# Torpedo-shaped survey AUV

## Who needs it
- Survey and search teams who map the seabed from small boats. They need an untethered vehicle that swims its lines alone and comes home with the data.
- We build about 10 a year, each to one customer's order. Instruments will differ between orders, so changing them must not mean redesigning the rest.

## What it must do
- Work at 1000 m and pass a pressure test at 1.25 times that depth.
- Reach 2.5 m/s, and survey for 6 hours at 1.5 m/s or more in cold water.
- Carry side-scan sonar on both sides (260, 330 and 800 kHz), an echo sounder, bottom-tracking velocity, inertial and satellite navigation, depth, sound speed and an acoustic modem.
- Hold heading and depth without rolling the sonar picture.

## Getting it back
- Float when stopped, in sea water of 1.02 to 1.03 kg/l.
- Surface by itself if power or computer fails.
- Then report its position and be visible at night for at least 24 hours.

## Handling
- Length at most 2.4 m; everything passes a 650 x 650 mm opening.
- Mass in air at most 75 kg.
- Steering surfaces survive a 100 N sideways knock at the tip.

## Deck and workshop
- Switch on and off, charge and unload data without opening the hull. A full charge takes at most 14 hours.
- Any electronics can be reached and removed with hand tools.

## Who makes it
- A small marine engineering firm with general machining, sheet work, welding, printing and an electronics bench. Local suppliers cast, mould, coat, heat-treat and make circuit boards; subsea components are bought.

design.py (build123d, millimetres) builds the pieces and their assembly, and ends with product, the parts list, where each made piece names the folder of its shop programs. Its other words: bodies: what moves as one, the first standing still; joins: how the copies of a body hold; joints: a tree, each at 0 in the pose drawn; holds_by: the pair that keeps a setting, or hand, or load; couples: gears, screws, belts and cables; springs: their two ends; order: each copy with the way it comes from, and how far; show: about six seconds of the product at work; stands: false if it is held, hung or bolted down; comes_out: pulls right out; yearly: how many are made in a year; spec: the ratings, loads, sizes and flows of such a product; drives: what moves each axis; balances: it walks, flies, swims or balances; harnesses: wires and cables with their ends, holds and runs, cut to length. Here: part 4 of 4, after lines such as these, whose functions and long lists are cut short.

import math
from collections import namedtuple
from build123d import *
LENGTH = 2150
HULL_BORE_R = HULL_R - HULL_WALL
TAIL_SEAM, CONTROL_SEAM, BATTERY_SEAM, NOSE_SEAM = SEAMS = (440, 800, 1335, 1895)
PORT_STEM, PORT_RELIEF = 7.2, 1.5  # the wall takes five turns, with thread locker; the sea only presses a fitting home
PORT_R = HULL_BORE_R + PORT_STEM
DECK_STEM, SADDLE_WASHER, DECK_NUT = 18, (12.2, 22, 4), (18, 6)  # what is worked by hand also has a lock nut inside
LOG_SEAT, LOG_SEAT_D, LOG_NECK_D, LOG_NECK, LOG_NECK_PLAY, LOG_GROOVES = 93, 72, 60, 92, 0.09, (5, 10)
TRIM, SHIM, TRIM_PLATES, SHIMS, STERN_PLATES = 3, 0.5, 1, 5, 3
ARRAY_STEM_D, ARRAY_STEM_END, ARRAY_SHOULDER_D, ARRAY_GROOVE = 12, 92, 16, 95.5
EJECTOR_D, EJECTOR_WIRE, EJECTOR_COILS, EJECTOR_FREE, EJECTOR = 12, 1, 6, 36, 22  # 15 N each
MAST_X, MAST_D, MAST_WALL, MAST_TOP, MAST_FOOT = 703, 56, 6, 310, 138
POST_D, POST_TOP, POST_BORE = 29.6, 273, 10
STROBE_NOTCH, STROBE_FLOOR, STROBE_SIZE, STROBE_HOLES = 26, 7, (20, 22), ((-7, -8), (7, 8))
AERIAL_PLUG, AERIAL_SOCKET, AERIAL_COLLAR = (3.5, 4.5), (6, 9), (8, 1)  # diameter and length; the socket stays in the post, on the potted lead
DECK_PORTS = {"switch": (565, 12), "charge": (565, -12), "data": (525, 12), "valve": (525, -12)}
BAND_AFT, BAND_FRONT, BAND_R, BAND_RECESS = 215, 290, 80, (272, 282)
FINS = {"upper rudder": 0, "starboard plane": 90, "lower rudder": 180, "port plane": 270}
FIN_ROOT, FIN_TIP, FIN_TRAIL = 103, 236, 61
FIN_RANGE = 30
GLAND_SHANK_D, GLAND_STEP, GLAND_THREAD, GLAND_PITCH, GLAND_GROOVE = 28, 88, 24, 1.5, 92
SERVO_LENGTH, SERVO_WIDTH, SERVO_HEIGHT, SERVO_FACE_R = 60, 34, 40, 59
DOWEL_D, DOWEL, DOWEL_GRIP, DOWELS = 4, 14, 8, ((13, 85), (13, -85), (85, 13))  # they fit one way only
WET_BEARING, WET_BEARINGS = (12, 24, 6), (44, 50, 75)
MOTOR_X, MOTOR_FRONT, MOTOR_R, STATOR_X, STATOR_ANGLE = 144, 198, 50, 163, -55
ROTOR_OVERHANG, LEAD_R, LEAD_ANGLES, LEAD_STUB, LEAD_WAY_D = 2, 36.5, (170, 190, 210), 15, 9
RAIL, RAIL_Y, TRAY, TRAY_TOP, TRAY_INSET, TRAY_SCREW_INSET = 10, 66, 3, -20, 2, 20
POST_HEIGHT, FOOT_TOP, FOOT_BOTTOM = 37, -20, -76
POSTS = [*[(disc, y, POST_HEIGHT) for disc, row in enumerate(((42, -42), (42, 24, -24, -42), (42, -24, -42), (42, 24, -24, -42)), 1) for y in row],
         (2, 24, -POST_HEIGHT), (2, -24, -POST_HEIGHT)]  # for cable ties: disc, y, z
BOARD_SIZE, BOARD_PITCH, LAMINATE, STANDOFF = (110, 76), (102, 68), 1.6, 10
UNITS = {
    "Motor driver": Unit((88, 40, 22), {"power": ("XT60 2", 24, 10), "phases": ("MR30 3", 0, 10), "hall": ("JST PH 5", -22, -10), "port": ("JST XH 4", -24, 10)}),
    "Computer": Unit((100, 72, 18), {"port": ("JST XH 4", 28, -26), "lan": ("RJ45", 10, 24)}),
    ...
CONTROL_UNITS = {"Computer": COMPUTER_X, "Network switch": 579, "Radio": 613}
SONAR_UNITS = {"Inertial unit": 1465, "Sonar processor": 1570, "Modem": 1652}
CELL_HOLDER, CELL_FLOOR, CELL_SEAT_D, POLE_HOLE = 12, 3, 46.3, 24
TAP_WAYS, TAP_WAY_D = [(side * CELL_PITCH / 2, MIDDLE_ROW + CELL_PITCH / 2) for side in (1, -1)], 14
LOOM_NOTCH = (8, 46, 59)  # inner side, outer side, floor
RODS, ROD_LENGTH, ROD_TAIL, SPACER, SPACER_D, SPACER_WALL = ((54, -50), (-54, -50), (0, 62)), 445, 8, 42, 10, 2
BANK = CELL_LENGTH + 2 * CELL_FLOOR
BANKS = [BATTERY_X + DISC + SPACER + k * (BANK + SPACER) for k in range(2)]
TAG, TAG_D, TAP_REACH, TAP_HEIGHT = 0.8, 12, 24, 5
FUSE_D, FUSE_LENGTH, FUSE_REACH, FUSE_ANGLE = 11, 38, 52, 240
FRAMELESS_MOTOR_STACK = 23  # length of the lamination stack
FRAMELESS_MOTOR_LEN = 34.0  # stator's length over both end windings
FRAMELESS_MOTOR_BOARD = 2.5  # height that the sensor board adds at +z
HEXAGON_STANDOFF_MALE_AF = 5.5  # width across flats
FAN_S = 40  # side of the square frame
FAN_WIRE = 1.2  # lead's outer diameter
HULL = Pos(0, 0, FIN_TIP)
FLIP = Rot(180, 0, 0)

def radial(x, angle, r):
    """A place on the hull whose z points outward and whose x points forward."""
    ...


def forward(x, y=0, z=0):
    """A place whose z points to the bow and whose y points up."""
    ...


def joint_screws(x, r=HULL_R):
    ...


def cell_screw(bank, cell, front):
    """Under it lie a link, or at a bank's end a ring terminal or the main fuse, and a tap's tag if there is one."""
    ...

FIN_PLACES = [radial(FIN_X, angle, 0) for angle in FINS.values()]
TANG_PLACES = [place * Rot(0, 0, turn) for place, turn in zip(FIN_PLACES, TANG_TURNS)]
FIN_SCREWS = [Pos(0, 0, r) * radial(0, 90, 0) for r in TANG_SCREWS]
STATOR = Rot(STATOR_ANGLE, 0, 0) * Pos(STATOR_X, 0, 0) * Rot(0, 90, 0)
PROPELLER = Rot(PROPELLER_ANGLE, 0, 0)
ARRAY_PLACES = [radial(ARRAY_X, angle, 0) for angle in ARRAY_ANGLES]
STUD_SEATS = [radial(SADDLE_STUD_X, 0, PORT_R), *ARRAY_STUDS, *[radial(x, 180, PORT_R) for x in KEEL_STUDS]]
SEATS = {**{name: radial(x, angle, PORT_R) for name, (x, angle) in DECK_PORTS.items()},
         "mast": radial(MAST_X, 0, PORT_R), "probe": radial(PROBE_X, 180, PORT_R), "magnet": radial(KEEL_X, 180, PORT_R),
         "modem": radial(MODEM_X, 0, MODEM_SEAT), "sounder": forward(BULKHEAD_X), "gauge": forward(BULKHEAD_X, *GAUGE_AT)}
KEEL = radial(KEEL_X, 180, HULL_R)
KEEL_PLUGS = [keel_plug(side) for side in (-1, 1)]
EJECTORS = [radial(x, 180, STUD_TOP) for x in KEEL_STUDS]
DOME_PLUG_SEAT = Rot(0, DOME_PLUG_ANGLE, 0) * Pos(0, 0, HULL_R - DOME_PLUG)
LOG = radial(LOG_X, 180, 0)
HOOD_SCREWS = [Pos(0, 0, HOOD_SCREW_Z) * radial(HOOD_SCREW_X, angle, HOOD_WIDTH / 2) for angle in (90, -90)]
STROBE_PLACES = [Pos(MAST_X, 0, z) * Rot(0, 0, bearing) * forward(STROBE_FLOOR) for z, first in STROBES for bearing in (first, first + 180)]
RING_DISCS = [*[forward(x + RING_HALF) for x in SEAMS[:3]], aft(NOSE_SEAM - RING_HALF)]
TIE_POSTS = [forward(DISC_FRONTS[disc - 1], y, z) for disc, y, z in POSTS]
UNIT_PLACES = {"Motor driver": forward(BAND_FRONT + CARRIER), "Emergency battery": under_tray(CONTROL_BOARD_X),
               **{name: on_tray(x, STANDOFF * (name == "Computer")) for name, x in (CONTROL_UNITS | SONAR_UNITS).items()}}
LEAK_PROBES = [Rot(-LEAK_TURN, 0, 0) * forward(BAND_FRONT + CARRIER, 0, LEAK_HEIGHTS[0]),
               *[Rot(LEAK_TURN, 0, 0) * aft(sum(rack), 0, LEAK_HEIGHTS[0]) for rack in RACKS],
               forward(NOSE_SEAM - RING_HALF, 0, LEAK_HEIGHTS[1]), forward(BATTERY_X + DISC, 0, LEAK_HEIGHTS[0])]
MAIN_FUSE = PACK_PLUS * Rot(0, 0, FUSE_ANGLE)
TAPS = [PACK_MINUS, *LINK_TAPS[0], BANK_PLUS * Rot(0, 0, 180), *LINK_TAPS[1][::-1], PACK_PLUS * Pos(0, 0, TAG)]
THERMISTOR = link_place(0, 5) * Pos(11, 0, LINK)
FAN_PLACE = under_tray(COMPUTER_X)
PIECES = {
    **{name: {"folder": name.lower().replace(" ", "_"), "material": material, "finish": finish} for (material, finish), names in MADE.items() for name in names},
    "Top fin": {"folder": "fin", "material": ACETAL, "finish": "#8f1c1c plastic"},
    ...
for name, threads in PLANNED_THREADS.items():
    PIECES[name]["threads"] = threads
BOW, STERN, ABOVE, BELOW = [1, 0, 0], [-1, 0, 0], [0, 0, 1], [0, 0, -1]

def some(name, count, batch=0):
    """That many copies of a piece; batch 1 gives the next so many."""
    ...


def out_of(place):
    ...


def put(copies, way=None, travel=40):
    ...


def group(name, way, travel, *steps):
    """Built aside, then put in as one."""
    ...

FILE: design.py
def fit_ring(k):
    return [put(f"Joint ring-{k + 1}"), put(f"Index pin-{k + 1}", [0, -1, 0]), put(f"Key pin-{k + 1}", ABOVE),
            put(some("Joint O-ring", 2, 2 * k), STERN), put(some("Joint O-ring", 2, 2 * k + 1), BOW)]


def fit_joint_screws(row):
    return [put(copy, out_of(place)) for copy, place in zip(some("Joint screw", 8, row), joint_screws(0))]


def fit_seal(name):
    return put(f"Port seal-{list(SEATS).index(name) + 1}", out_of(SEATS[name]))


def fit_port(name, copy):
    return [fit_seal(name), put(copy, out_of(SEATS[name]))]


def fit_deck_port(name, copy):
    """Washer and nut come in through the tube's aft mouth."""
    n, inward = list(DECK_PORTS).index(name) + 1, [round(30 * v, 3) for v in out_of(SEATS[name] * FLIP)]
    return [*fit_port(name, copy), *[{"put": [f"{piece}-{n}"], "path": [inward, [-150, 0, 0]]} for piece in ("Saddle washer", "Deck nut")]]


def fit_stud(k):
    return [put(f"{name}-{k + 1}", out_of(STUD_SEATS[k])) for name in ("Stud seal", "Hull stud")]


def fit_board(copy, k, way):
    feet = some("Standoff", 4, k - 1) if k else some("Board pillar", 4)
    return [put(feet, way, 90), put(copy, way, 90), put(some("Board screw", 4, k), way, 90)]


def fit_probe(k):
    way = out_of(LEAK_PROBES[k])
    return [put(f"Leak probe-{k + 1}", way), put(some("Probe screw", 2, k), way)]


def fit_units(names, way=ABOVE):
    return [put(copies, way, 160) for name in names for copies in (f"{name}-1", some("Unit screw", 4, list(UNIT_PLACES).index(name)))]


def fit_posts(disc):
    return put([f"Tie post-{k + 1}" for k, post in enumerate(POSTS) if post[0] == disc], BOW, 15)


def fit_disc(k, probe):
    way = out_of(RING_DISCS[k])
    return [*group(f"disc {k + 1}", way, 40, put(f"Rack disc-{k + 1}"), fit_posts(k + 1), *fit_probe(probe)), put(some("Disc screw", 4, k), way)]


def build_rack(k, name):
    return [put(f"Rack disc-{2 * k + 1}"), put(some(f"{name} rail", 2), BOW), put(some("Rail screw", 2, 2 * k), STERN),
            *group(f"{name} rack end", BOW, 40, put(f"Rack foot-{k + 1}"), *fit_probe(k + 1)), put(some("Rail screw", 2, 2 * k + 1), BOW),
            put(f"{name} tray-1", ABOVE, 130), put(some("Tray screw", 4, k), ABOVE), *fit_board(f"Section board-{k + 2}", k + 1, ABOVE)]


def fit_servo(k):
    n = k + 1
    return [*group(f"servo {n}", STERN, 70, put([f"Servo-{n}", f"Servo output-{n}"]), put(f"Fin coupler-{n}", out_of(FIN_PLACES[k])),
                   put(f"Coupler screw-{n}", BOW, 60)), put(some("Servo screw", 2, k), BOW)]


def fit_fin(k):
    n, outward, inward = k + 1, out_of(FIN_PLACES[k]), out_of(FIN_PLACES[k] * FLIP)
    return [*group(f"gland {n}", outward, 50, put(f"Fin gland-{n}"), put(f"Rotary seal-{n}", inward), put(f"Rotary seal-{n + 4}", outward),
                   put(f"Fin bush-{n}", outward), put(f"Fin bush-{n + 4}", inward), put(f"Gland O-ring-{n}", inward),
                   put(f"Fin shaft-{n}", outward), put(f"Circlip-{n}", inward)),
            put(BLADE_COPIES[k], outward), put(some("Fin screw", 2, k), out_of(TANG_PLACES[k] * FIN_SCREWS[0]))]


def fit_bank(k):
    links = some("Cell link", 7, k)
    taps = lambda way: [f"Tap fuse-{n + 1}" for n, place in enumerate(TAPS) if n // 9 == k and out_of(place) == way]
    return [put(some("Bank spacer", 3, k), BOW, 450),
            *group(f"bank {k + 1}", BOW, 450, put(f"Cell holder-{2 * k + 1}"), put(some("Cell", 8, k), BOW), put(f"Cell holder-{2 * k + 2}", BOW),
                   put(links[1::2] + ["Main fuse-1"] * k, STERN), put(taps(STERN) + ["Thermistor-1"] * (k == 0), STERN), put(some("Cell screw", 8, 2 * k), STERN),
                   put(links[::2], BOW), put(taps(BOW), BOW), put(some("Cell screw", 8, 2 * k + 1), BOW))]


def fit_array(k):
    n, outward = k + 1, out_of(ARRAY_PLACES[k])
    return [*group(f"array {n}", outward, 40, put(f"Array holder-{n}"), put(f"Side-scan array-{n}", outward),
                   put(f"Array O-ring-{n}", out_of(ARRAY_PLACES[k] * FLIP))), put([f"Stud screw-{2 * n}", f"Stud screw-{2 * n + 1}"], outward)]


def each(fit, numbers):
    return [step for k in numbers for step in fit(k)]


def bearing(name, n):
    return [f"{name} bearing outer-{n}", f"{name} bearing inner-{n}"]


BLADE_COPIES = ["Top fin-1", "Starboard fin-1", *some("Fin", 2)]
DECK_FITTINGS = ["Deck switch-1", "Charging socket-1", "Data socket-1", "Vacuum valve-1"]
ORDER = [
    put("Tail housing-1"),
    *group("thruster", STERN, 90,
           put("Stern bulkhead-1"), put(some("Stern O-ring", 2), BOW),
           *group("cup", STERN, 60, put("Barrier cup-1"), put("Cup O-ring-1", BOW)),
           *group("wet shaft", STERN, 60,
                  put("Stern tube-1"), put(bearing("Wet", 2), STERN), put(bearing("Wet", 1), STERN), put("Propeller shaft-1", STERN, 90),
                  put("Bearing spacer-1", BOW, 70), put(bearing("Wet", 3), BOW), put("Key-1", out_of(PROPELLER)),
                  *group("inner rotor", BOW, 50, put("Inner rotor-1"), put("Inner magnets-1", BOW)),
                  put("Rotor washer-1", BOW), put("Rotor screw-1", BOW), put("Drive pin-1", out_of(PROPELLER))),
           put(some("Stern tube screw", 6), STERN),
           *group("motor", BOW, 100,
                  put("Motor housing-1"), put(bearing("Motor", 1), BOW, 60), put(["Stator-1", "Windings-1", "Motor leads-1"], BOW, 60),
                  *group("motor shaft", BOW, 90, put("Motor shaft-1"), put("Motor rotor-1", BOW, 50), put(bearing("Motor", 2), BOW)),
                  put("End shield-1", BOW), put(some("Shield screw", 4) + some("Lead bush", 4), BOW),
                  {"put": ["Key-2"], "path": [[0, 0, 5], [-30, 0, 0]]},
                  *group("outer rotor", STERN, 40, put("Outer rotor-1"), put("Outer magnets-1", STERN)),
                  put("Rotor washer-2", STERN), put("Rotor screw-2", STERN, 50)),
           put(some("Motor screw", 4), BOW, 50)),
    put(some("Stern screw", 6), STERN), put("Anode-1", STERN),
    put(some("Stern stud", 2), STERN, 110), *[put(weight, STERN, 140) for weight in some("Stern weight", STERN_PLATES)], put(some("Trim nut", 2, 1), STERN, 110),
    *each(fit_fin, range(4)), put(some("Carrier dowel", len(DOWELS)), BOW, 170),
    *group("servo pack", BOW, 220, put("Servo carrier-1"), *each(fit_servo, range(4)), *fit_units(["Motor driver"], BOW), *fit_probe(0),
           *fit_board("Section board-1", 0, BOW)),
    put(some("Carrier screw", 4), BOW, 170),
    put("Tail cone-1", STERN, 160), put("Propeller-1", STERN), put("Propeller washer-1", STERN), put("Propeller nut-1", STERN),
    put("Hub anode-1", STERN), put(some("Anode screw", 2), STERN),

    *group("control module", BOW, 60, *fit_ring(0),
           *group("control rack", BOW, 40, *build_rack(0, "Control"), put(["Fan-1", "Fan rotor-1", "Fan leads-1"], BELOW), put(some("Fan screw", 4), BELOW),
                  *fit_units(["Emergency battery"], BELOW), put(some("Standoff", 4, 4), ABOVE), *fit_units(CONTROL_UNITS), fit_posts(1),
                  put(some("Standoff", 23)[20:], BOW), put("Rescue board-1", BOW), put(some("Board screw", 23)[20:], BOW)),
           put(some("Disc screw", 4), BOW, 15),
           *group("control tube", BOW, 360, put("Control tube-1"),
                  *[step for port in zip(DECK_PORTS, DECK_FITTINGS) for step in fit_deck_port(*port)], *fit_stud(0), fit_seal("mast"),
                  *group("aerial post", ABOVE, 60, put("Aerial post-1"), put("Aerial socket-1", ABOVE), put("Aerial-1", ABOVE), put(some("Aerial screw", 2), ABOVE),
                         *[put(copies, out_of(place)) for k, place in enumerate(STROBE_PLACES) for copies in (f"Strobe board-{k + 1}", some("Strobe screw", 2, k))],
                         put("Mast trunk-1", BELOW)),
                  *group("mast saddle", ABOVE, 200, put("Mast saddle-1"), put(some("Mast insert", 6), ABOVE)),
                  put("Stud screw-1", ABOVE), put("Pinger-1", ABOVE), put(some("Trunk O-ring", 2), ABOVE, 180),
                  *group("mast base", ABOVE, 180, put("Mast base-1"), put("Mast O-ring-1", ABOVE)),
                  *[put(some(f"Mast {name}", 6), ABOVE, 70) for name in ("sleeve", "washer", "bolt")], put("Mast tube-1", ABOVE, 160)),
           *fit_joint_screws(1)),
    *fit_joint_screws(0),

    *group("battery", BOW, 60, *fit_ring(1),
           *group("battery disc", BOW, 40, put("Rack disc-2"), fit_posts(2), *fit_probe(4), put(some("Tie rod", 3), BOW), put(some("Rod nut", 3), STERN)),
           put(some("Disc screw", 4, 1), BOW), *each(fit_bank, range(2)), put(some("Rod nut", 3, 1), BOW),
           put(some("Cover pillar", 3), BOW), put("Pole cover-1", BOW), put(some("Cover screw", 3), BOW), *fit_board("Battery board-1", 4, STERN)),
    *fit_joint_screws(2), put("Battery tube-1", BOW, 520), *fit_joint_screws(3),

    *group("sonar module", BOW, 60, *fit_ring(2),
           *group("sonar rack", BOW, 40, *build_rack(1, "Sonar"), *fit_units(SONAR_UNITS), fit_posts(3)), put(some("Disc screw", 4, 2), BOW, 15),
           *group("sonar tube", BOW, 460, put("Sonar tube-1"), *each(fit_stud, range(1, 7)), *each(fit_array, range(2)),
                  *fit_port("probe", "Sound-speed probe-1"), *fit_port("magnet", "Release magnet-1")),
           *fit_joint_screws(5)),
    *fit_joint_screws(4),

    *group("nose", BOW, 80,
           put("Nose housing-1"), *fit_port("modem", "Modem head-1"), *fit_port("sounder", "Echo sounder-1"), *fit_port("gauge", "Depth gauge-1"),
           put("Log collar-1", BELOW), *group("log", BELOW, 130, put("Doppler log-1"), put(some("Log O-ring", 2), ABOVE, 100)), put(some("Log screw", 4), BELOW, 60),
           put("Anode-2", BOW, 100), put(some("Dome pillar", 3), BOW, 100),
           put(some("Trim stud", 2), BOW, 100), *[put(weight, BOW, 100) for weight in some("Trim shim", SHIMS) + some("Trim weight", TRIM_PLATES)],
           put(some("Trim nut", 2), BOW, 100),
           *group("dome", BOW, 110, put("Nose dome-1"), put("Chin fitting-1", BELOW), put("Dome screw-4", BELOW)), put(some("Dome screw", 3), BOW),
           put("Dome plug-1", out_of(DOME_PLUG_SEAT)),
           *group("nose ring", STERN, 60, *fit_ring(3), *fit_disc(3, 3), *fit_board("Section board-4", 3, STERN)),
           *fit_joint_screws(7)),
    *fit_joint_screws(6),

    *group("hood", ABOVE, 80, put("Hood-1"), put("Hood plate-1", [0, -1, 0])),
    *[put(f"Hood screw-{k + 1}", out_of(place)) for k, place in enumerate(HOOD_SCREWS)],
    *group("keel", BELOW, 50, put("Keel-1"), put("Armature-1", ABOVE, 50),
           *[put(f"Armature {name}-1", BELOW, 50) for name in ("sleeve", "cushion", "washer", "screw")], put(some("Ejector spring", 2), ABOVE),
           *[put(f"Keel plug-{k + 1}", out_of(KEEL * place)) for k, place in enumerate(KEEL_PLUGS)]),
]

LOCKED = {
    "Propeller shaft-1": ["Propeller nut-1", "Rotor screw-1"], "Motor shaft-1": ["Rotor screw-2"], "Stern tube-1": ["Tail cone-1"],
    "Stern bulkhead-1": some("Stern tube screw", 6) + some("Motor screw", 4) + some("Stern stud", 2), "Motor housing-1": some("Shield screw", 4),
    "Tail housing-1": some("Fin gland", 4) + some("Carrier screw", 4), "Servo carrier-1": some("Board pillar", 4),
    "Control tube-1": DECK_FITTINGS, "Sonar tube-1": ["Sound-speed probe-1", "Release magnet-1"],
    "Nose housing-1": ["Modem head-1", "Echo sounder-1", "Depth gauge-1", *some("Trim stud", 2)],
    **{fitting: [nut] for fitting, nut in zip(DECK_FITTINGS, some("Deck nut", 4))},
    **{f"Mast insert-{n}": [f"Mast bolt-{n}"] for n in range(1, 7)},  # a grade that doesn't craze acrylic
    "Armature-1": ["Armature screw-1"], "Keel-1": some("Keel plug", 2), "Propeller-1": some("Anode screw", 2),
    **{f"{host}-{k + 1}": some(name, count, k) for k in range(4)
       for host, name, count in (("Fin shaft", "Fin screw", 2), ("Fin coupler", "Coupler screw", 1), ("Servo", "Servo screw", 2))},
    **{f"Cell-{8 * bank + k + 1}": some("Cell screw", 16, bank)[k::8] for bank in range(2) for k in range(8)},
}
JOINS = [
    *[[f"{kind} pin-{n}", f"Joint ring-{n}", "press"] for kind in ("Index", "Key") for n in range(1, 5)],  # 4.4 across when free; drawn as fitted
    *[[f"Fin bush-{n + more}", f"Fin gland-{n}", "press"] for n in range(1, 5) for more in (0, 4)],
    *[[f"Wet bearing outer-{n}", "Stern tube-1", "press"] for n in range(1, 4)],
    *[[f"Motor bearing inner-{n}", "Motor shaft-1", "press"] for n in (1, 2)],
    ["Motor bearing outer-1", "Motor housing-1", "press"],
    ["Drive pin-1", "Propeller shaft-1", "press"],  # m6 in H7, and shut in by the hub's slot
    *[[copy, "Tail housing-1", "press"] for copy in some("Carrier dowel", len(DOWELS))],  # m6 in H7
    *[[copy, "End shield-1", "press"] for copy in some("Lead bush", 4)],  # held by barbs
    *[[copy, host, "glue"] for host, copies in LOCKED.items() for copy in copies],  # a thread locker that hand tools undo
    # A high-strength thread locker, which holds over 15 N m; the studs' own screws are greased and tightened to 2 N m
    *[[copy, "Control tube-1", "glue"] for copy in ("Hull stud-1", "Mast trunk-1")], *[[copy, "Sonar tube-1", "glue"] for copy in some("Hull stud", 7)[1:]],
    *[[copy, "Mast saddle-1", "glue"] for copy in some("Mast insert", 6)],  # screwed in flush with epoxy
    ["Dome plug-1", "Nose dome-1", "press"],
    ["Stator-1", "Motor housing-1", "glue"], ["Motor rotor-1", "Motor shaft-1", "glue"],
    ["Inner magnets-1", "Inner rotor-1", "glue"], ["Outer magnets-1", "Outer rotor-1", "glue"],
    ["Mast saddle-1", "Control tube-1", "glue"], ["Mast tube-1", "Mast base-1", "glue"], ["Aerial post-1", "Mast trunk-1", "glue"],
    ["Aerial socket-1", "Aerial post-1", "glue"], ["Hood plate-1", "Hood-1", "glue"], ["Thermistor-1", "Cell link-6", "glue"],
    *[[f"Side-scan array-{n}", f"Array holder-{n}", "glue"] for n in (1, 2)],
    *[[copy, "Keel-1", "glue"] for copy in some("Ejector spring", 2)],  # by the closed end coil; they leave with the keel
]


def point(place, *offset):
    """Where a place lies in the product's frame."""
    return [round(v, 2) for v in (HULL * place * Pos(*offset or (0, 0, 0))).position]


# Wiring
#
# Rails
#   pack      16 cells, 51.2 V 30 Ah, through the 15 A fuse on its pole, then the battery board's shunt and main switch; 1 A at each tap
#   bus       51.2 V, 15 A: aft through the control and tail boards to the motor driver, forward through the sonar board to the nose's
#   24 V      8 A from each section board, on five ports with a 2.5 A fuse each
#   5 V       0.1 A on each board, for its own logic
#   reserve   6.4 V 2 A from the emergency battery to radio, strobes and keel. The rescue board feeds the radio for 30 s in each
#             15 minutes, so the beacon takes 65 mA on average and lasts 40 hours in the cold
#   charge    58.4 V 2.5 A from the deck socket, through a 4 A fuse: 12 hours from empty; the reserve fills with it, at 0.3 A, switched on or off
# Drives and sensors
#   thruster  motor driver, 12 A: Motor phases, Motor sensors, Driver power, Driver command
#   fins      each servo has its own driver and encoder, on ports 1, 2, 4 and 5 of the tail board: Servo 1 to 4
#   fan       port 5 of the control board: Fan
#   strobes   on the rescue board: Upper strobes, Lower strobes
#   keel      its magnet holds without power, until the rescue board pulses it through the trunk: Keel release, Keel magnet
#   stop      the deck switch opens the main switch, and so cuts every drive; its second pole cuts the reserve: Deck switch
#   others    each instrument has 24 V and RS-485 from a port; each board reads a leak probe; one RS-485 trunk links the boards
# Service
#   seams     the leads that cross the four seams let them open 140 mm, which leaves a hand 100 mm to reach their plugs
#   banks     each is screwed up complete on the bench; a shrouded plug joins the two, and is parted before a tool comes near
#   tubes     their fittings are wired on the bench, and the leads taped along the wall; they are plugged at the forward mouth

TAIL, CONTROL, SONAR, NOSE = some("Section board", 4)
BATTERY, RESCUE = "Battery board-1", "Rescue board-1"
TAIL_BUILT, CONTROL_BUILT, SONAR_BUILT, BANKS_BUILT = "Board screw-4", "Board screw-23", "Tie post-9", ("Cell screw-16", "Cell screw-32")
THREADED_FIRST, TUBE_ON = {"fitted_in_place": True}, {"after": "@control tube"}
BUS, BUS_R = [("GND", "AWG14 silicone black"), ("BUS", "AWG14 silicone red")], 3.6
TRUNK, TRUNK_R = [("GND", "AWG26 PTFE black"), ("TRUNK_A", "AWG26 PTFE white"), ("TRUNK_B", "AWG26 PTFE blue"),
                  ("DROP+", "AWG24 PTFE violet"), ("DROP-", "AWG24 PTFE grey")], 1.5
RELEASE = TRUNK[3:]
BANK_LINK = [("BANKS", "AWG14 silicone blue")]
LEAK = [("LEAK", "AWG26 PTFE yellow"), ("GND", "AWG26 PTFE black")]
PHASE_WIRES = [(phase, f"AWG16 PTFE {colour}") for phase, colour in zip("UVW", ("yellow", "green", "blue"))]
HALL_WIRES = [(net, f"AWG28 PTFE {colour}") for net, colour in zip(("HALL_5V", "HALL_0V", "H1", "H2", "H3"), ("red", "black", "yellow", "green", "blue"))]
ETHERNET = {"kind": "Cat6 slim patch cable", "d": 3.6}
COAX = {"kind": "coax RG178", "d": 1.8}
SCREENED_PAIR = {"kind": "2x0.14 screened cable", "d": 2.6}


def plug(board, ref, **more):
    return {"board": board, "ref": ref, "keyed": "numbered sleeve", **more}


def wire_end(copy, place, by="lead", **more):
    return {"on": copy, "by": by, "at": point(place), "out": out_of(place), "row": out_of(place * Rot(0, 90, 0)), **more}


def socket(unit, name):
    kind, x, y = UNITS[unit].sockets[name]
    return wire_end(f"{unit}-1", UNIT_PLACES[unit] * Pos(x, y, UNITS[unit].size[2]), kind, keyed="numbered sleeve")


def stem(copy, port):
    return wire_end(copy, SEATS[port] * Pos(0, 0, -DECK_STEM if port in DECK_PORTS else -PORT_STEM) * FLIP)


def tie(copy, *at):
    return {"tie": copy, "at": point(Pos(*at)), "along": BOW}


def tape(copy, *at, along=BOW):
    return {"by": "tape", "on": copy, "at": point(Pos(*at)), "along": along}


def post_tie(disc, y, r, z=POST_HEIGHT):
    """Holds a bundle of radius r in a disc's window."""
    k = POSTS.index((disc, y, z))
    return tie(f"Tie post-{k + 1}", point(TIE_POSTS[k], 0, 0, 6)[0], y, z + math.copysign(4.8 + r, z))


def pillar_tie(side, r):
    """On one of the tail board's upper pillars."""
    return tie(f"Board pillar-{3 + side}", BAND_FRONT + 50, side * BOARD_PITCH[0] / 2, (BOARD_PITCH[1] + HEXAGON_STANDOFF_MALE_AF) / 2 + r + 0.5)


def rail_tie(x, side, r):
    return tie("Control tray-1" if x < CONTROL_SEAM else "Sonar tray-1", x, side * (RAIL_Y - 1), TRAY_TOP + r + 0.5)


def wall_tape(x, angle, r):
    return tape("Control tube-1" if x < CONTROL_SEAM else "Sonar tube-1", *radial(x, angle, HULL_BORE_R - r - 0.3).position)


def notch_tape(bank, y, r):
    return tape(f"Cell holder-{2 * bank + 2}", BANKS[bank] + BANK - CELL_HOLDER / 2, y, LOOM_NOTCH[2] + r + 0.3)


def harness(name, after, a, b, wires, amps, *way):
    """A lead from end a to end b. way: free lengths, points where it is led, and holds."""
    first, last = f"{name} a", f"{name} b"
    holds, runs = {}, [[first]]
    for stop in way:
        if isinstance(stop, dict):
            label = "hold {:.0f} {:.0f}".format(*stop["at"])
            holds[label] = stop
            runs[-1].append(label)
            runs.append([label])
        else:
            runs[-1].append(point(Pos(*stop)) if isinstance(stop, tuple) else stop)
    runs[-1].append(last)
    whole = {"name": name, "after": after, "ends": {first: a, last: b}, "holds": holds}
    if isinstance(wires, dict):
        return {**whole, "runs": runs, "cables": [{**wires, "from": first, "to": last, "amps": amps}]}
    return {**whole, "runs": [{"via": run, "cover": "twisted" if len(wires) > 1 else "sleeve"} for run in runs],
            "wires": [[net, f"{first}.{pin}", f"{last}.{pin}", size, 0.05 if "AWG26" in size else amps] for pin, (net, size) in enumerate(wires, 1)]}


def loom(name, *leads):
    """Leads that share a tie."""
    return {"name": name, "after": leads[0]["after"],
            **{key: {label: entry for lead in leads for label, entry in lead[key].items()} for key in ("ends", "holds")},
            **{key: [entry for lead in leads for entry in lead[key]] for key in ("runs", "wires")}}


def port_wires(n):
    return [(f"P{n}", "AWG24 PTFE red"), ("GND", "AWG24 PTFE black"), ("A", "AWG26 PTFE white"), ("B", "AWG26 PTFE blue")]


def reserve_wires(plus, minus="GND"):
    return [(plus, "AWG24 PTFE red"), (minus, "AWG24 PTFE black")]


def port_lead(name, after, board, n, end, amps, *way, **more):
    return harness(name, after, plug(board, f"J{4 + n}", **more), end, port_wires(n), amps, *way)


def half(pair, side):
    """One half of an inline pair; the lead of side 1 leaves along the pair's z."""
    kind, place, after = PAIRS[pair]
    return {"by": kind, "at": point(place), "out": out_of(place if side else place * FLIP), "row": out_of(place * Rot(0, 90, 0)),
            "after": after, "keyed": "numbered sleeve"}


def mated(*leads):
    """Leads that follow each other through inline pairs."""
    for lead, following in zip(leads, leads[1:]):
        lead["ends"]["{name} b".format(**lead)]["mates"] = "{name}.{name} a".format(**following)
        following["ends"]["{name} a".format(**following)]["mates"] = "{name}.{name} b".format(**lead)
    return leads


def ring_end(bank, cell, after):
    """A crimped ring terminal under the screw of a bank's end pole."""
    seat = cell_screw(bank, cell, False) * Pos(0, 0, -TAG)
    return {"on": f"Cell screw-{16 * bank + cell + 1}", "by": "ring M6", "at": point(seat), "out": ABOVE, "row": STERN, "after": after}


def tap_harness(name, bank, ref, lead_in, lengths):
    """A wire from the battery board to each tap fuse of a bank; those for its forward face pass between the cells."""
    nodes = [wire_end(f"Tap fuse-{k + 1}", place * Pos(TAP_REACH, 0, TAP_HEIGHT)) for k, place in enumerate(TAPS) if k // 9 == bank]
    (y, z), middle = TAP_WAYS[1 - bank], BANKS[bank] + BANK / 2
    holds = {"tie": post_tie(2, y, 1.6, -POST_HEIGHT) | {"after": BATTERY},
             **{face: {"at": point(Pos(middle + end * (BANK + SPACER) / 2, y, z)), "along": BOW} for face, end in (("aft", -1), ("forward", 1))}}
    trunk = ["plug", lead_in[0], point(Pos(806, y, -41)), "tie", lead_in[1], point(Pos(856, y, -20)), *[point(Pos(876, y, z))] * bank,
             "aft", BANK + SPACER + 2, "forward"]
    branches = [["aft" if node["at"][0] < middle else "forward", length, f"tap {k}"] for k, (node, length) in enumerate(zip(nodes, lengths))]
    return {"name": name, "after": BANKS_BUILT[bank], "holds": holds, "runs": [{"via": trunk, "cover": "braid"}, *branches],
            "ends": {"plug": plug(BATTERY, ref, after=BATTERY, **THREADED_FIRST), **{f"tap {k}": node for k, node in enumerate(nodes)}},
            "wires": [[f"TAP{9 * bank + k}", f"plug.{k + 1}", f"tap {k}.1", "AWG26 PTFE orange", 0.1] for k in range(len(nodes))]}


def servo_lead(k):
    return wire_end(f"Servo-{k + 1}", FIN_PLACES[k] * Pos(30, SERVO_WIDTH / 2, 48) * Rot(-90, 0, 0))


def array_lead(k):
    return wire_end(f"Side-scan array-{k + 1}", ARRAY_PLACES[k] * Pos(0, 0, ARRAY_STEM_END) * FLIP)

def strobe_harness(name, pair, lead_in, rise):
    """Four wires pass the trunk, and part in the post's bore for two lamps."""
    lamps, potting = (2 * pair, 2 * pair + 1), POTTED[pair + 1]
    fork = {"at": [*potting["at"][:2], point(STROBE_PLACES[lamps[0]])[2] - STROBE_NOTCH], "along": ABOVE}
    ends = {f"lamp {k}": plug(f"Strobe board-{k + 1}", "J1", out=out_of(STROBE_PLACES[k] * FLIP)) for k in lamps}
    runs = [["plug", 160, *[point(Pos(*at)) for at in lead_in], "potting", rise, "fork"], *[["fork", 24, lamp] for lamp in ends]]
    cores = [(f"{lamp}.{pin}", net, colour) for lamp in ends for pin, net, colour in ((1, "RESERVE", "red"), (2, f"LOW{pair + 1}>LOW", "black"))]
    return {"name": name, "after": "Aerial-1", "ends": {"plug": plug(RESCUE, f"J{5 + pair}", **TUBE_ON, **THREADED_FIRST), **ends},
            "holds": {"potting": potting, "fork": fork}, "runs": [{"via": run, "cover": "twisted"} for run in runs],
            "wires": [[net, f"plug.{pin}", end, f"AWG28 PTFE {colour}", 0.15] for pin, (end, net, colour) in enumerate(cores, 1)]}


WINDING_TOP = (FRAMELESS_MOTOR_LEN + FRAMELESS_MOTOR_STACK) / 2
PHASES = [STATOR * Rot(0, 0, angle) * Pos(LEAD_R, 0, WINDING_TOP + LEAD_STUB) for angle in LEAD_ANGLES]
HALL_PADS = STATOR * Pos(LEAD_R, 0, WINDING_TOP + FRAMELESS_MOTOR_BOARD) * Rot(0, 0, 90)
FAN_LEADS = FAN_PLACE * Pos(0, -FAN_S / 2 - 12, FAN_WIRE / 2) * Rot(90, 0, 0)
POTTED = [{"by": "glue", "on": "Mast trunk-1", "at": point(Pos(MAST_X + x, y, PORT_R - 7)), "along": ABOVE, "after": "Mast trunk-1"}
          for x, y in ((-1.9, 1.1), (0, -2.1), (1.8, 1.1))]
PAIRS = {  # inline plug pairs: kind, place, and the step at which they are mated
    "aerial": ("SMA", forward(735, -6, 42), "@control tube"), "deck network": ("RJ45", forward(720, -58, 32), "@control tube"),
    "aft network": ("RJ45", forward(722, -28, 52), "@battery"),
    "banks": ("Powerpole 1", forward(965, -17, 68), "Rod nut-6"),
    "bus": ("XT60 2", Pos(1306, 34, 10), "@sonar module"), "trunk": ("JST SM 5", Pos(1304, -46, 15), "@sonar module"),
    "network": ("RJ45", Pos(1308, -20, 0), "@sonar module"),
    "probe": ("JST SM 4", Pos(1800, -36, -35), "@sonar tube"),
    "starboard array": ("JST SM 3", forward(1795, -62, 34), "@sonar tube"), "port array": ("JST SM 3", forward(1795, 62, 34), "@sonar tube"),
    "modem": ("JST SM 3", forward(1800, -40, 58), "@nose"),
}
HARNESSES = [
    # Tail
    harness("Motor phases", "@servo pack", socket("Motor driver", "phases") | THREADED_FIRST,
            wire_end("Motor leads-1", PHASES[1], pins={str(k + 1): point(place) for k, place in enumerate(PHASES)}), PHASE_WIRES, 10.5,
            120, (342, 14, 22), (292, 26, 26), tape("Servo-1", 262, 19.4, 28), 60),
    harness("Motor sensors", "@servo pack", socket("Motor driver", "hall") | THREADED_FIRST, wire_end("Motor leads-1", HALL_PADS, pitch=1.4), HALL_WIRES, 0.02,
            95, (330, -24, -19), (292, -25, -25), tape("Servo-3", 262, -18.4, -26), 75),
    harness("Driver power", TAIL_BUILT, plug(TAIL, "J2"), socket("Motor driver", "power"), BUS, 10, 145, (402, 60, -10), (366, 70, -6), (346, 45, 4)),
    loom("Port servos",
         port_lead("Servo 1", TAIL_BUILT, TAIL, 4, servo_lead(0), 1.2, 75, (386, 26, 40), pillar_tie(1, 1.7), 90, (292, 34, 48)),
         port_lead("Servo 4", TAIL_BUILT, TAIL, 5, servo_lead(3), 1.2, 65, (386, 38, 40), pillar_tie(1, 1.7), 150, (326, 52, 0), (292, 38, -32))),
    loom("Starboard servos",
         port_lead("Servo 2", TAIL_BUILT, TAIL, 2, servo_lead(1), 1.2, 75, (386, -26, 40), pillar_tie(-1, 2), 90, (292, -48, 45)),
         port_lead("Servo 3", TAIL_BUILT, TAIL, 1, servo_lead(2), 1.2, 65, (386, -38, 40), pillar_tie(-1, 2), 150, (322, -44, -10), (292, -32, -46))),
    port_lead("Driver command", TAIL_BUILT, TAIL, 3, socket("Motor driver", "port"), 0.1, 110, (386, -2, 39), (362, -8, 46)),
    harness("Tail leak", TAIL_BUILT, plug(TAIL, "J12"), plug("Leak probe-1", "J1"), LEAK, 0.01, 115, (384, -10, -39), (362, -14, -48)),

    # Control module
    harness("Tail bus", CONTROL_BUILT, plug(CONTROL, "J2"), plug(TAIL, "J1", after="@control module"), BUS, 12.6,
            110, (700, 59, 28), rail_tie(640, 1, BUS_R), 100, rail_tie(545, 1, BUS_R), 100, post_tie(1, 42, BUS_R),
            260, (455, 30, 30), (450, 12, -30), (432, 25, -54), (416, 46, -30)),
    harness("Tail trunk", CONTROL_BUILT, plug(CONTROL, "J3"), plug(TAIL, "J3", after="@control module"), TRUNK, 0.05,
            80, (685, -57, 12), rail_tie(640, -1, TRUNK_R), 100, rail_tie(545, -1, TRUNK_R), 100, post_tie(1, -42, TRUNK_R),
            270, (455, -30, 30), (450, -12, -30), (428, -25, -54), (404, -46, -30)),
    port_lead("Computer", CONTROL_BUILT, CONTROL, 3, socket("Computer", "port"), 0.5, 75, (662, 4, 12), tape("Radio-1", 613, 13, -2.6), 90, (575, 23, 24)),
    port_lead("Network switch", CONTROL_BUILT, CONTROL, 4, socket("Network switch", "port"), 0.1, 135, (660, 20, 26), (595, 34, 26)),
    port_lead("Radio", CONTROL_BUILT, CONTROL, 2, socket("Radio", "port"), 0.2, 85, (645, -10, 18)),
    harness("Fan", CONTROL_BUILT, plug(CONTROL, "J9"), wire_end("Fan leads-1", FAN_LEADS, pitch=FAN_WIRE), port_wires(5)[:2], 0.05,
            140, (668, 48, 12), (660, 77, -22), (652, 62, -38), tape("Control tray-1", 626, 40, -24.3), 90),
    port_lead("Rescue board", CONTROL_BUILT, CONTROL, 1, plug(RESCUE, "J1"), 0.2, 150, (690, -33, 16), (780, -27, 10)),
    harness("Emergency battery", CONTROL_BUILT, plug(RESCUE, "J2"), socket("Emergency battery", "out"), reserve_wires("BATTERY"), 1,
            150, (788, 40, -18), (768, 46, -34), (757, 38, -50), (720, 26, -72)),
    harness("Reserve power", CONTROL_BUILT, plug(RESCUE, "J4"), socket("Radio", "reserve"), reserve_wires("BEACON"), 0.65, 210, (780, 20, 8), (700, 24, 14), (632, 24, 16)),
    harness("Keel release", CONTROL_BUILT, plug(RESCUE, "J7"), plug(CONTROL, "J10"), RELEASE, 0.9, 115, (786, 42, -46), (764, 44, -12), (746, 36, 12)),
    harness("Computer network", CONTROL_BUILT, socket("Computer", "lan"), socket("Network switch", "computer"), ETHERNET, 0.05, 115, (540, 8, 56)),
    harness("Control leak", "Tie post-2", plug(CONTROL, "J12"), plug("Leak probe-2", "J1"), LEAK, 0.01, 135, (748, 0, 6), (763, 16, -25), (757, 24, -46), (736, 18, -60)),
    harness("Control bus", CONTROL_BUILT, plug(CONTROL, "J1"), plug(BATTERY, "J2"), BUS, 13.1, 270, (690, 48, 42), (660, 36, 58), (672, 14, 60), (720, 26, 50), (765, 46, 24)),
    harness("Control trunk", CONTROL_BUILT, plug(CONTROL, "J4"), plug(BATTERY, "J9"), TRUNK, 0.9, 260, (722, -56, 10), (750, -74, -12), (772, -60, -45), (790, -52, -30), (772, -46, 6)),
    *mated(harness("Aerial", "Aerial socket-1", wire_end("Aerial socket-1", Pos(MAST_X, 0, POST_TOP - AERIAL_SOCKET[1]) * FLIP), half("aerial", 1) | THREADED_FIRST, COAX, 0.05,
                   173, (702, 1.5, 200), POTTED[0], 140, (720, -4, 72), (775, -6, 66)),
           harness("Radio aerial", CONTROL_BUILT, half("aerial", 0), socket("Radio", "aerial"), COAX, 0.05, 135, (650, -14, 42))),
    strobe_harness("Upper strobes", 0, ((788, 0, 14), (720, 2, 56)), 140),
    strobe_harness("Lower strobes", 1, ((788, 8, 14), (720, 6, 58)), 105),
    *mated(harness("Deck network", "Data socket-1", stem("Data socket-1", "data"), half("deck network", 1) | THREADED_FIRST, ETHERNET, 0.05,
                   115, wall_tape(620, 30, 1.8), 92, wall_tape(710, 30, 1.8), 115, (765, -40, 62)),
           harness("Deck patch", CONTROL_BUILT, half("deck network", 0), socket("Network switch", "deck"), ETHERNET, 0.05, 170, (590, -16, 62), (650, -54, 42))),
    {"name": "Deck switch", "after": "Deck switch-1", "holds": {"tape": wall_tape(720, 16, 1.4)},
     "ends": {"switch": stem("Deck switch-1", "switch"), "main": plug(BATTERY, "J4"), "reserve": plug(RESCUE, "J3", **TUBE_ON)},
     "runs": [{"via": via, "cover": "twisted"} for via in (["switch", 170, point(Pos(585, -18, 65)), "tape"], ["tape", 145, point(Pos(788, -14, 20)), "reserve"],
                                                          ["tape", 260, *[point(Pos(*at)) for at in ((765, -16, 60), (740, -18, 26), (705, -10, 26), (745, -4, 22))], "main"])],
     "wires": [["SWITCH", "main.1", "switch.1", "AWG24 PTFE white", 0.01], ["ARMED", "main.2", "switch.2", "AWG24 PTFE grey", 0.01],
               ["CELL", "reserve.1", "switch.3", "AWG24 PTFE red", 1], ["RESERVE", "reserve.2", "switch.4", "AWG24 PTFE orange", 1]]},
    {"name": "Charger", "after": "Charging socket-1", "holds": {"tape": wall_tape(720, -16, 2.6)},
     "ends": {"socket": stem("Charging socket-1", "charge"), "main": plug(BATTERY, "J5", **THREADED_FIRST), "reserve": plug(RESCUE, "J8", **TUBE_ON, **THREADED_FIRST)},
     "runs": [{"via": via, "cover": "sleeve"} for via in (
         ["socket", 175, point(Pos(587, 18, 62)), "tape"], ["tape", 200, point(Pos(778, 18, 50)), point(Pos(794, 2, -30)), "reserve"],
         ["tape", 275, *[point(Pos(*at)) for at in ((765, 48, 48), (722, 70, 30), (740, 76, -6), (786, 52, -28))], "main"])],
     "wires": [["GND", "main.1", "socket.1", "AWG18 silicone black", 2.5], ["CHARGE", "main.2", "socket.2", "AWG18 silicone red", 2.5],
               ["GND", "reserve.1", "socket.3", "AWG24 PTFE black", 0.1], ["CHARGE", "reserve.3", "socket.4", "AWG24 PTFE red", 0.1]]},

    # Battery
    {"name": "Pack", "after": BANKS_BUILT[0], "holds": {"tie": post_tie(2, 24, 4.2) | {"after": BATTERY}},
     "ends": {"plug": plug(BATTERY, "J1", after=BATTERY, **THREADED_FIRST), "minus": ring_end(0, 0, BANKS_BUILT[0]),
              "plus": wire_end("Main fuse-1", MAIN_FUSE * Pos(FUSE_REACH, 0, FUSE_D), after=BANKS_BUILT[1])},
     "runs": [{"via": via, "cover": "sleeve"} for via in (["plug", 90, point(Pos(786, 22, 44)), "tie"], ["tie", 60, "minus"],
                                                         ["tie", 335, point(Pos(885, 18, 65)), point(Pos(1048, 18, 65)), "plus"])],
     "wires": [["PACK-", "plug.1", "minus.1", "AWG14 silicone black", 14.3], ["PACK+", "plug.2", "plus.1", "AWG14 silicone red", 14.3]]},
    *mated(harness("Aft bank link", BANKS_BUILT[0], ring_end(0, 7, BANKS_BUILT[0]), half("banks", 0), BANK_LINK, 14.3, 110, (868, -30, 56), (890, -17, 66)),
           harness("Forward bank link", BANKS_BUILT[1], half("banks", 1), ring_end(1, 7, BANKS_BUILT[1]), BANK_LINK, 14.3,
                   145, (1048, -17, 66), (1078, -30, 56))),
    tap_harness("Aft taps", 0, "J6", (60, 60), (65, 85, 90, 80, 55, 30, 30, 30, 30)),
    tap_harness("Forward taps", 1, "J7", (70, 265), (65, 30, 65, 90, 80, 55, 30, 30)),
    harness("Thermistor", BATTERY, plug(BATTERY, "J8"), wire_end("Thermistor-1", THERMISTOR * Pos(0, 0, 3)),
            [("NTC", "AWG28 PTFE white"), ("GND", "AWG28 PTFE black")], 0.01, 100, (808, -12, 38), (838, -14, 46)),
    harness("Battery leak", BATTERY, plug(BATTERY, "J11"), plug("Leak probe-5", "J1"), LEAK, 0.01, 120, (806, -38, -44), (838, -33, -56), (862, -16, -66)),

    # Through the battery to the sonar module
    *mated(harness("Battery bus", BATTERY, plug(BATTERY, "J3"), half("bus", 1), BUS, 1.2,
                   115, (788, 56, 4), (812, 56, 32), post_tie(2, 42, BUS_R), 210, (885, 32, 64), notch_tape(0, 32, BUS_R), 215, notch_tape(1, 32, BUS_R), 100),
           harness("Sonar bus", SONAR_BUILT, half("bus", 0), plug(SONAR, "J1"), BUS, 1.2, 220, (1322, 30, -52), (1352, 36, -20), post_tie(3, 42, BUS_R),
                   100, rail_tie(1440, 1, BUS_R), 115, rail_tie(1550, 1, BUS_R), 115, rail_tie(1660, 1, BUS_R), 95, (1698, 57, 28))),
    *mated(harness("Battery trunk", BATTERY, plug(BATTERY, "J10"), half("trunk", 1), TRUNK, 0.9,
                   100, (806, -60, 4), (815, -58, 34), post_tie(2, -42, TRUNK_R), 210, (885, -37, 62), notch_tape(0, -37, TRUNK_R), 215, notch_tape(1, -37, TRUNK_R), 95),
           harness("Sonar trunk", SONAR_BUILT, half("trunk", 0), plug(SONAR, "J3"), TRUNK, 0.9, 220, (1316, -42, -48), (1352, -44, -36), post_tie(3, -42, TRUNK_R),
                   100, rail_tie(1440, -1, TRUNK_R), 115, rail_tie(1550, -1, TRUNK_R), 115, rail_tie(1660, -1, TRUNK_R), 80, (1700, -57, 12))),
    *mated(harness("Control network", CONTROL_BUILT, socket("Network switch", "sonar"), half("aft network", 0), ETHERNET, 0.05, 145),
           harness("Battery network", BATTERY, half("aft network", 1), half("network", 1), ETHERNET, 0.05,
                   245, (770, -28, 54), (786, -26, 34), (765, -24, 16), (746, -18, 34), (775, -18, 60), post_tie(2, -24, 1.8),
                   210, (886, -28, 63), notch_tape(0, -28, 1.8), 215, notch_tape(1, -28, 1.8), 100),
           harness("Sonar network", SONAR_BUILT, half("network", 0), socket("Sonar processor", "lan"), ETHERNET, 0.05,
                   200, (1326, -14, -60), (1350, -18, -20), post_tie(3, -24, 1.8), 175, (1505, -26, 52))),

    # Sonar module
    port_lead("Inertial unit", SONAR_BUILT, SONAR, 5, socket("Inertial unit", "port"), 0.25, 130, (1680, 35, 14), tape("Sonar processor-1", 1575, 37, 5.4), 100, (1506, 28, 32)),
    port_lead("Sonar processor", SONAR_BUILT, SONAR, 4, socket("Sonar processor", "port"), 0.2, 105, (1650, 14, 22)),
    port_lead("Modem", SONAR_BUILT, SONAR, 3, socket("Modem", "port"), 1, 50, (1676, -2, 14)),
    harness("Sonar leak", SONAR_BUILT, plug(SONAR, "J12"), plug("Leak probe-3", "J1"), LEAK, 0.01, 140, (1766, 0, 6), (1786, 14, -25), (1776, 24, -46), (1755, 20, -60)),
    *mated(port_lead("Probe pigtail", SONAR_BUILT, SONAR, 1, half("probe", 1), 0.02, 145, (1710, -34, 16), (1785, -35, 8)),
           harness("Sound-speed probe", "Sound-speed probe-1", half("probe", 0) | THREADED_FIRST, stem("Sound-speed probe-1", "probe"), port_wires(1), 0.02,
                   90, wall_tape(1760, 168, 1.4), 142, wall_tape(1620, 168, 1.4), 142, wall_tape(1480, 168, 1.4), 55)),
    harness("Keel magnet", "Release magnet-1", plug(SONAR, "J10", after="@sonar tube"), stem("Release magnet-1", "magnet"), RELEASE, 0.9,
            170, (1790, 28, 4), (1808, 4, -60), wall_tape(1780, 174, 1.2), 132, wall_tape(1650, 174, 1.2), 55),
    *[lead for k, (name, port, side) in enumerate((("Starboard", "starboard", -1), ("Port", "port array", 1))) for lead in mated(
        harness(f"{name} array", f"@array {k + 1}", array_lead(k), half(f"{name.lower()} array", 1) | THREADED_FIRST, SCREENED_PAIR, 0.1,
                105, (1696, side * 76, -16), wall_tape(1770, -side * 90, 1.3), 150, (1835, side * 80, 0)),
        harness(f"{name} pigtail", SONAR_BUILT, half(f"{name.lower()} array", 0), socket("Sonar processor", port), SCREENED_PAIR, 0.1, 210, (1700, side * 56, 50)))],

    # Nose
    harness("Nose bus", SONAR_BUILT, plug(SONAR, "J2"), plug(NOSE, "J1"), BUS, 0.3, 280, (1728, 42, 46), (1690, 20, 60), (1690, -12, 50), (1770, -40, 20)),
    harness("Nose trunk", SONAR_BUILT, plug(SONAR, "J4"), plug(NOSE, "J3"), TRUNK, 0.05, 285, (1726, -40, 22), (1700, -10, 28), (1730, 10, 50), (1790, 20, 30)),
    *mated(harness("Modem head", "@nose ring", stem("Modem head-1", "modem"), half("modem", 1) | THREADED_FIRST, SCREENED_PAIR, 0.5,
                   120, (1925, -10, 58), post_tie(4, -42, 1.3), 60),
           harness("Modem pigtail", SONAR_BUILT, half("modem", 0), socket("Modem", "head"), SCREENED_PAIR, 0.5, 290, (1700, -30, 72), (1620, -12, 72), (1625, -16, 40))),
    port_lead("Doppler log", "@nose ring", NOSE, 1, wire_end("Doppler log-1", LOG * Pos(-15, 0, LOG_SEAT - LOG_NECK) * FLIP), 0.2,
              65, (1822, 37, 38), post_tie(4, 42, 1.1), 135, (1950, 14, 20)),
    port_lead("Echo sounder", "@nose ring", NOSE, 2, stem("Echo sounder-1", "sounder"), 0.1,
              65, (1822, 19, 38), post_tie(4, 24, 1.1), 205, (1950, 4, 36), (2012, 2, 10), **THREADED_FIRST),
    port_lead("Depth gauge", "@nose ring", NOSE, 4, stem("Depth gauge-1", "gauge"), 0.01, 65, (1822, -19, 38), post_tie(4, -24, 1.1), 205, **THREADED_FIRST),
    harness("Nose leak", NOSE, plug(NOSE, "J12"), plug("Leak probe-4", "J1"), LEAK, 0.01, 110, (1824, 17, -38), (1856, 26, -46), (1878, 14, -50)),
]


def steer(turns, yaw, pitch):
    return {"move": {"propeller": 360 * turns, "upper rudder": yaw, "lower rudder": -yaw, "starboard plane": pitch, "port plane": -pitch},
            "seconds": 1.2, "steady": True}


product = {
    "name": "Aurora survey AUV",
    "yearly": 10,
    "pieces": PIECES,
    "bodies": {
        "hull": ["Tail housing-1"],
        **{name: [BLADE_COPIES[k], *some("Fin screw", 2, k),
                  *[f"{piece}-{k + 1}" for piece in ("Fin shaft", "Circlip", "Fin coupler", "Coupler screw", "Servo output")]]
           for k, name in enumerate(FINS)},
        "propeller": ["Propeller-1", "Propeller shaft-1", "Propeller washer-1", "Propeller nut-1", "Drive pin-1", "Bearing spacer-1", *some("Wet bearing inner", 3),
                      "Hub anode-1", *some("Anode screw", 2), "Inner rotor-1", "Inner magnets-1", "Key-1", "Rotor washer-1", "Rotor screw-1"],
        "motor": ["Motor shaft-1", "Motor rotor-1", *some("Motor bearing inner", 2), "Outer rotor-1", "Outer magnets-1", "Key-2", "Rotor washer-2", "Rotor screw-2"],
        "fan": ["Fan rotor-1"],
        "keel": ["Keel-1", "Armature-1", "Armature sleeve-1", "Armature cushion-1", "Armature washer-1", "Armature screw-1",
                 *some("Ejector spring", 2), *some("Keel plug", 2)],
    },
    "joins": JOINS,
    "joints": [
        *[{"name": name, "type": "hinge", "on": "hull", "moves": name, "at": point(place, 0, 0, GLAND_STEP), "axis": out_of(place), "range": [-FIN_RANGE, FIN_RANGE]}
          for name, place in zip(FINS, FIN_PLACES)],
        {"name": "propeller", "type": "hinge", "on": "hull", "moves": "propeller", "at": point(forward(WET_BEARINGS[1])), "axis": BOW},
        {"name": "motor", "type": "hinge", "on": "hull", "moves": "motor", "at": point(forward(STATOR_X)), "axis": BOW},
        {"name": "fan", "type": "hinge", "on": "hull", "moves": "fan", "at": point(FAN_PLACE), "axis": BELOW},
        {"name": "keel drop", "type": "slide", "on": "hull", "moves": "keel", "at": point(KEEL), "axis": BELOW, "range": [0, 60],
         "comes_out": True, "holds_by": ["Release magnet-1", "Armature-1"]},
    ],
    "springs": [{"copy": copy, "from": ["hull", point(place)], "to": ["keel", point(place, 0, 0, EJECTOR)]} for copy, place in zip(some("Ejector spring", 2), EJECTORS)],
    "couples": [{"follows": "motor", "drive": "propeller", "ratio": 1, "between": ["Outer magnets-1", "Inner magnets-1"]}],
    # A fin asks up to 5.4 N m to come back from full lift at 1000 m. Below 1 m/s, where the fins can't yet hold the roll,
    # the driver limits the propeller to 1.1 N m, twice what that speed asks, which heels the vehicle 18 degrees
    "drives": [
        *[{"joint": name, "by": [f"Servo-{k + 1}", f"Servo output-{k + 1}"], "rated": 6, "peak": 10, "speed": 90} for k, name in enumerate(FINS)],
        {"joint": "propeller", "by": ["Stator-1", "Motor rotor-1"], "rated": 2.4, "peak": 4.6, "speed": 9600},  # the peak is the driver's current limit
    ],
    "harnesses": HARNESSES,
    "order": ORDER,
    "show": [{"light": True, "seconds": 0.5}, steer(2, 0, FIN_RANGE), steer(4, FIN_RANGE, 0), steer(6, -FIN_RANGE, 0), steer(8, 0, -FIN_RANGE), steer(10, 0, 0)],
    "balances": True,
    "stands": False,  # it floats, and ashore it hangs in slings
    # Of the pack's 1536 Wh, 85% come out in cold water; with a tenth of that kept for the ascent, a survey lasts 6.3 hours
    "spec": {"size": [LENGTH, 2 * FIN_TIP, FIN_TIP + MAST_TOP], "grams": 63000, "volts": 51.2, "watts": 185, "run_hours": 6, "ip": 68,
             "loads": [{"on": "Propeller-1", "newtons": 115, "way": BOW}, {"on": "Starboard fin-1", "newtons": 65, "way": ABOVE},
                       {"joint": "propeller", "newton_metres": 4.6}, {"in": "Barrier cup-1", "bar": 100}]},
}
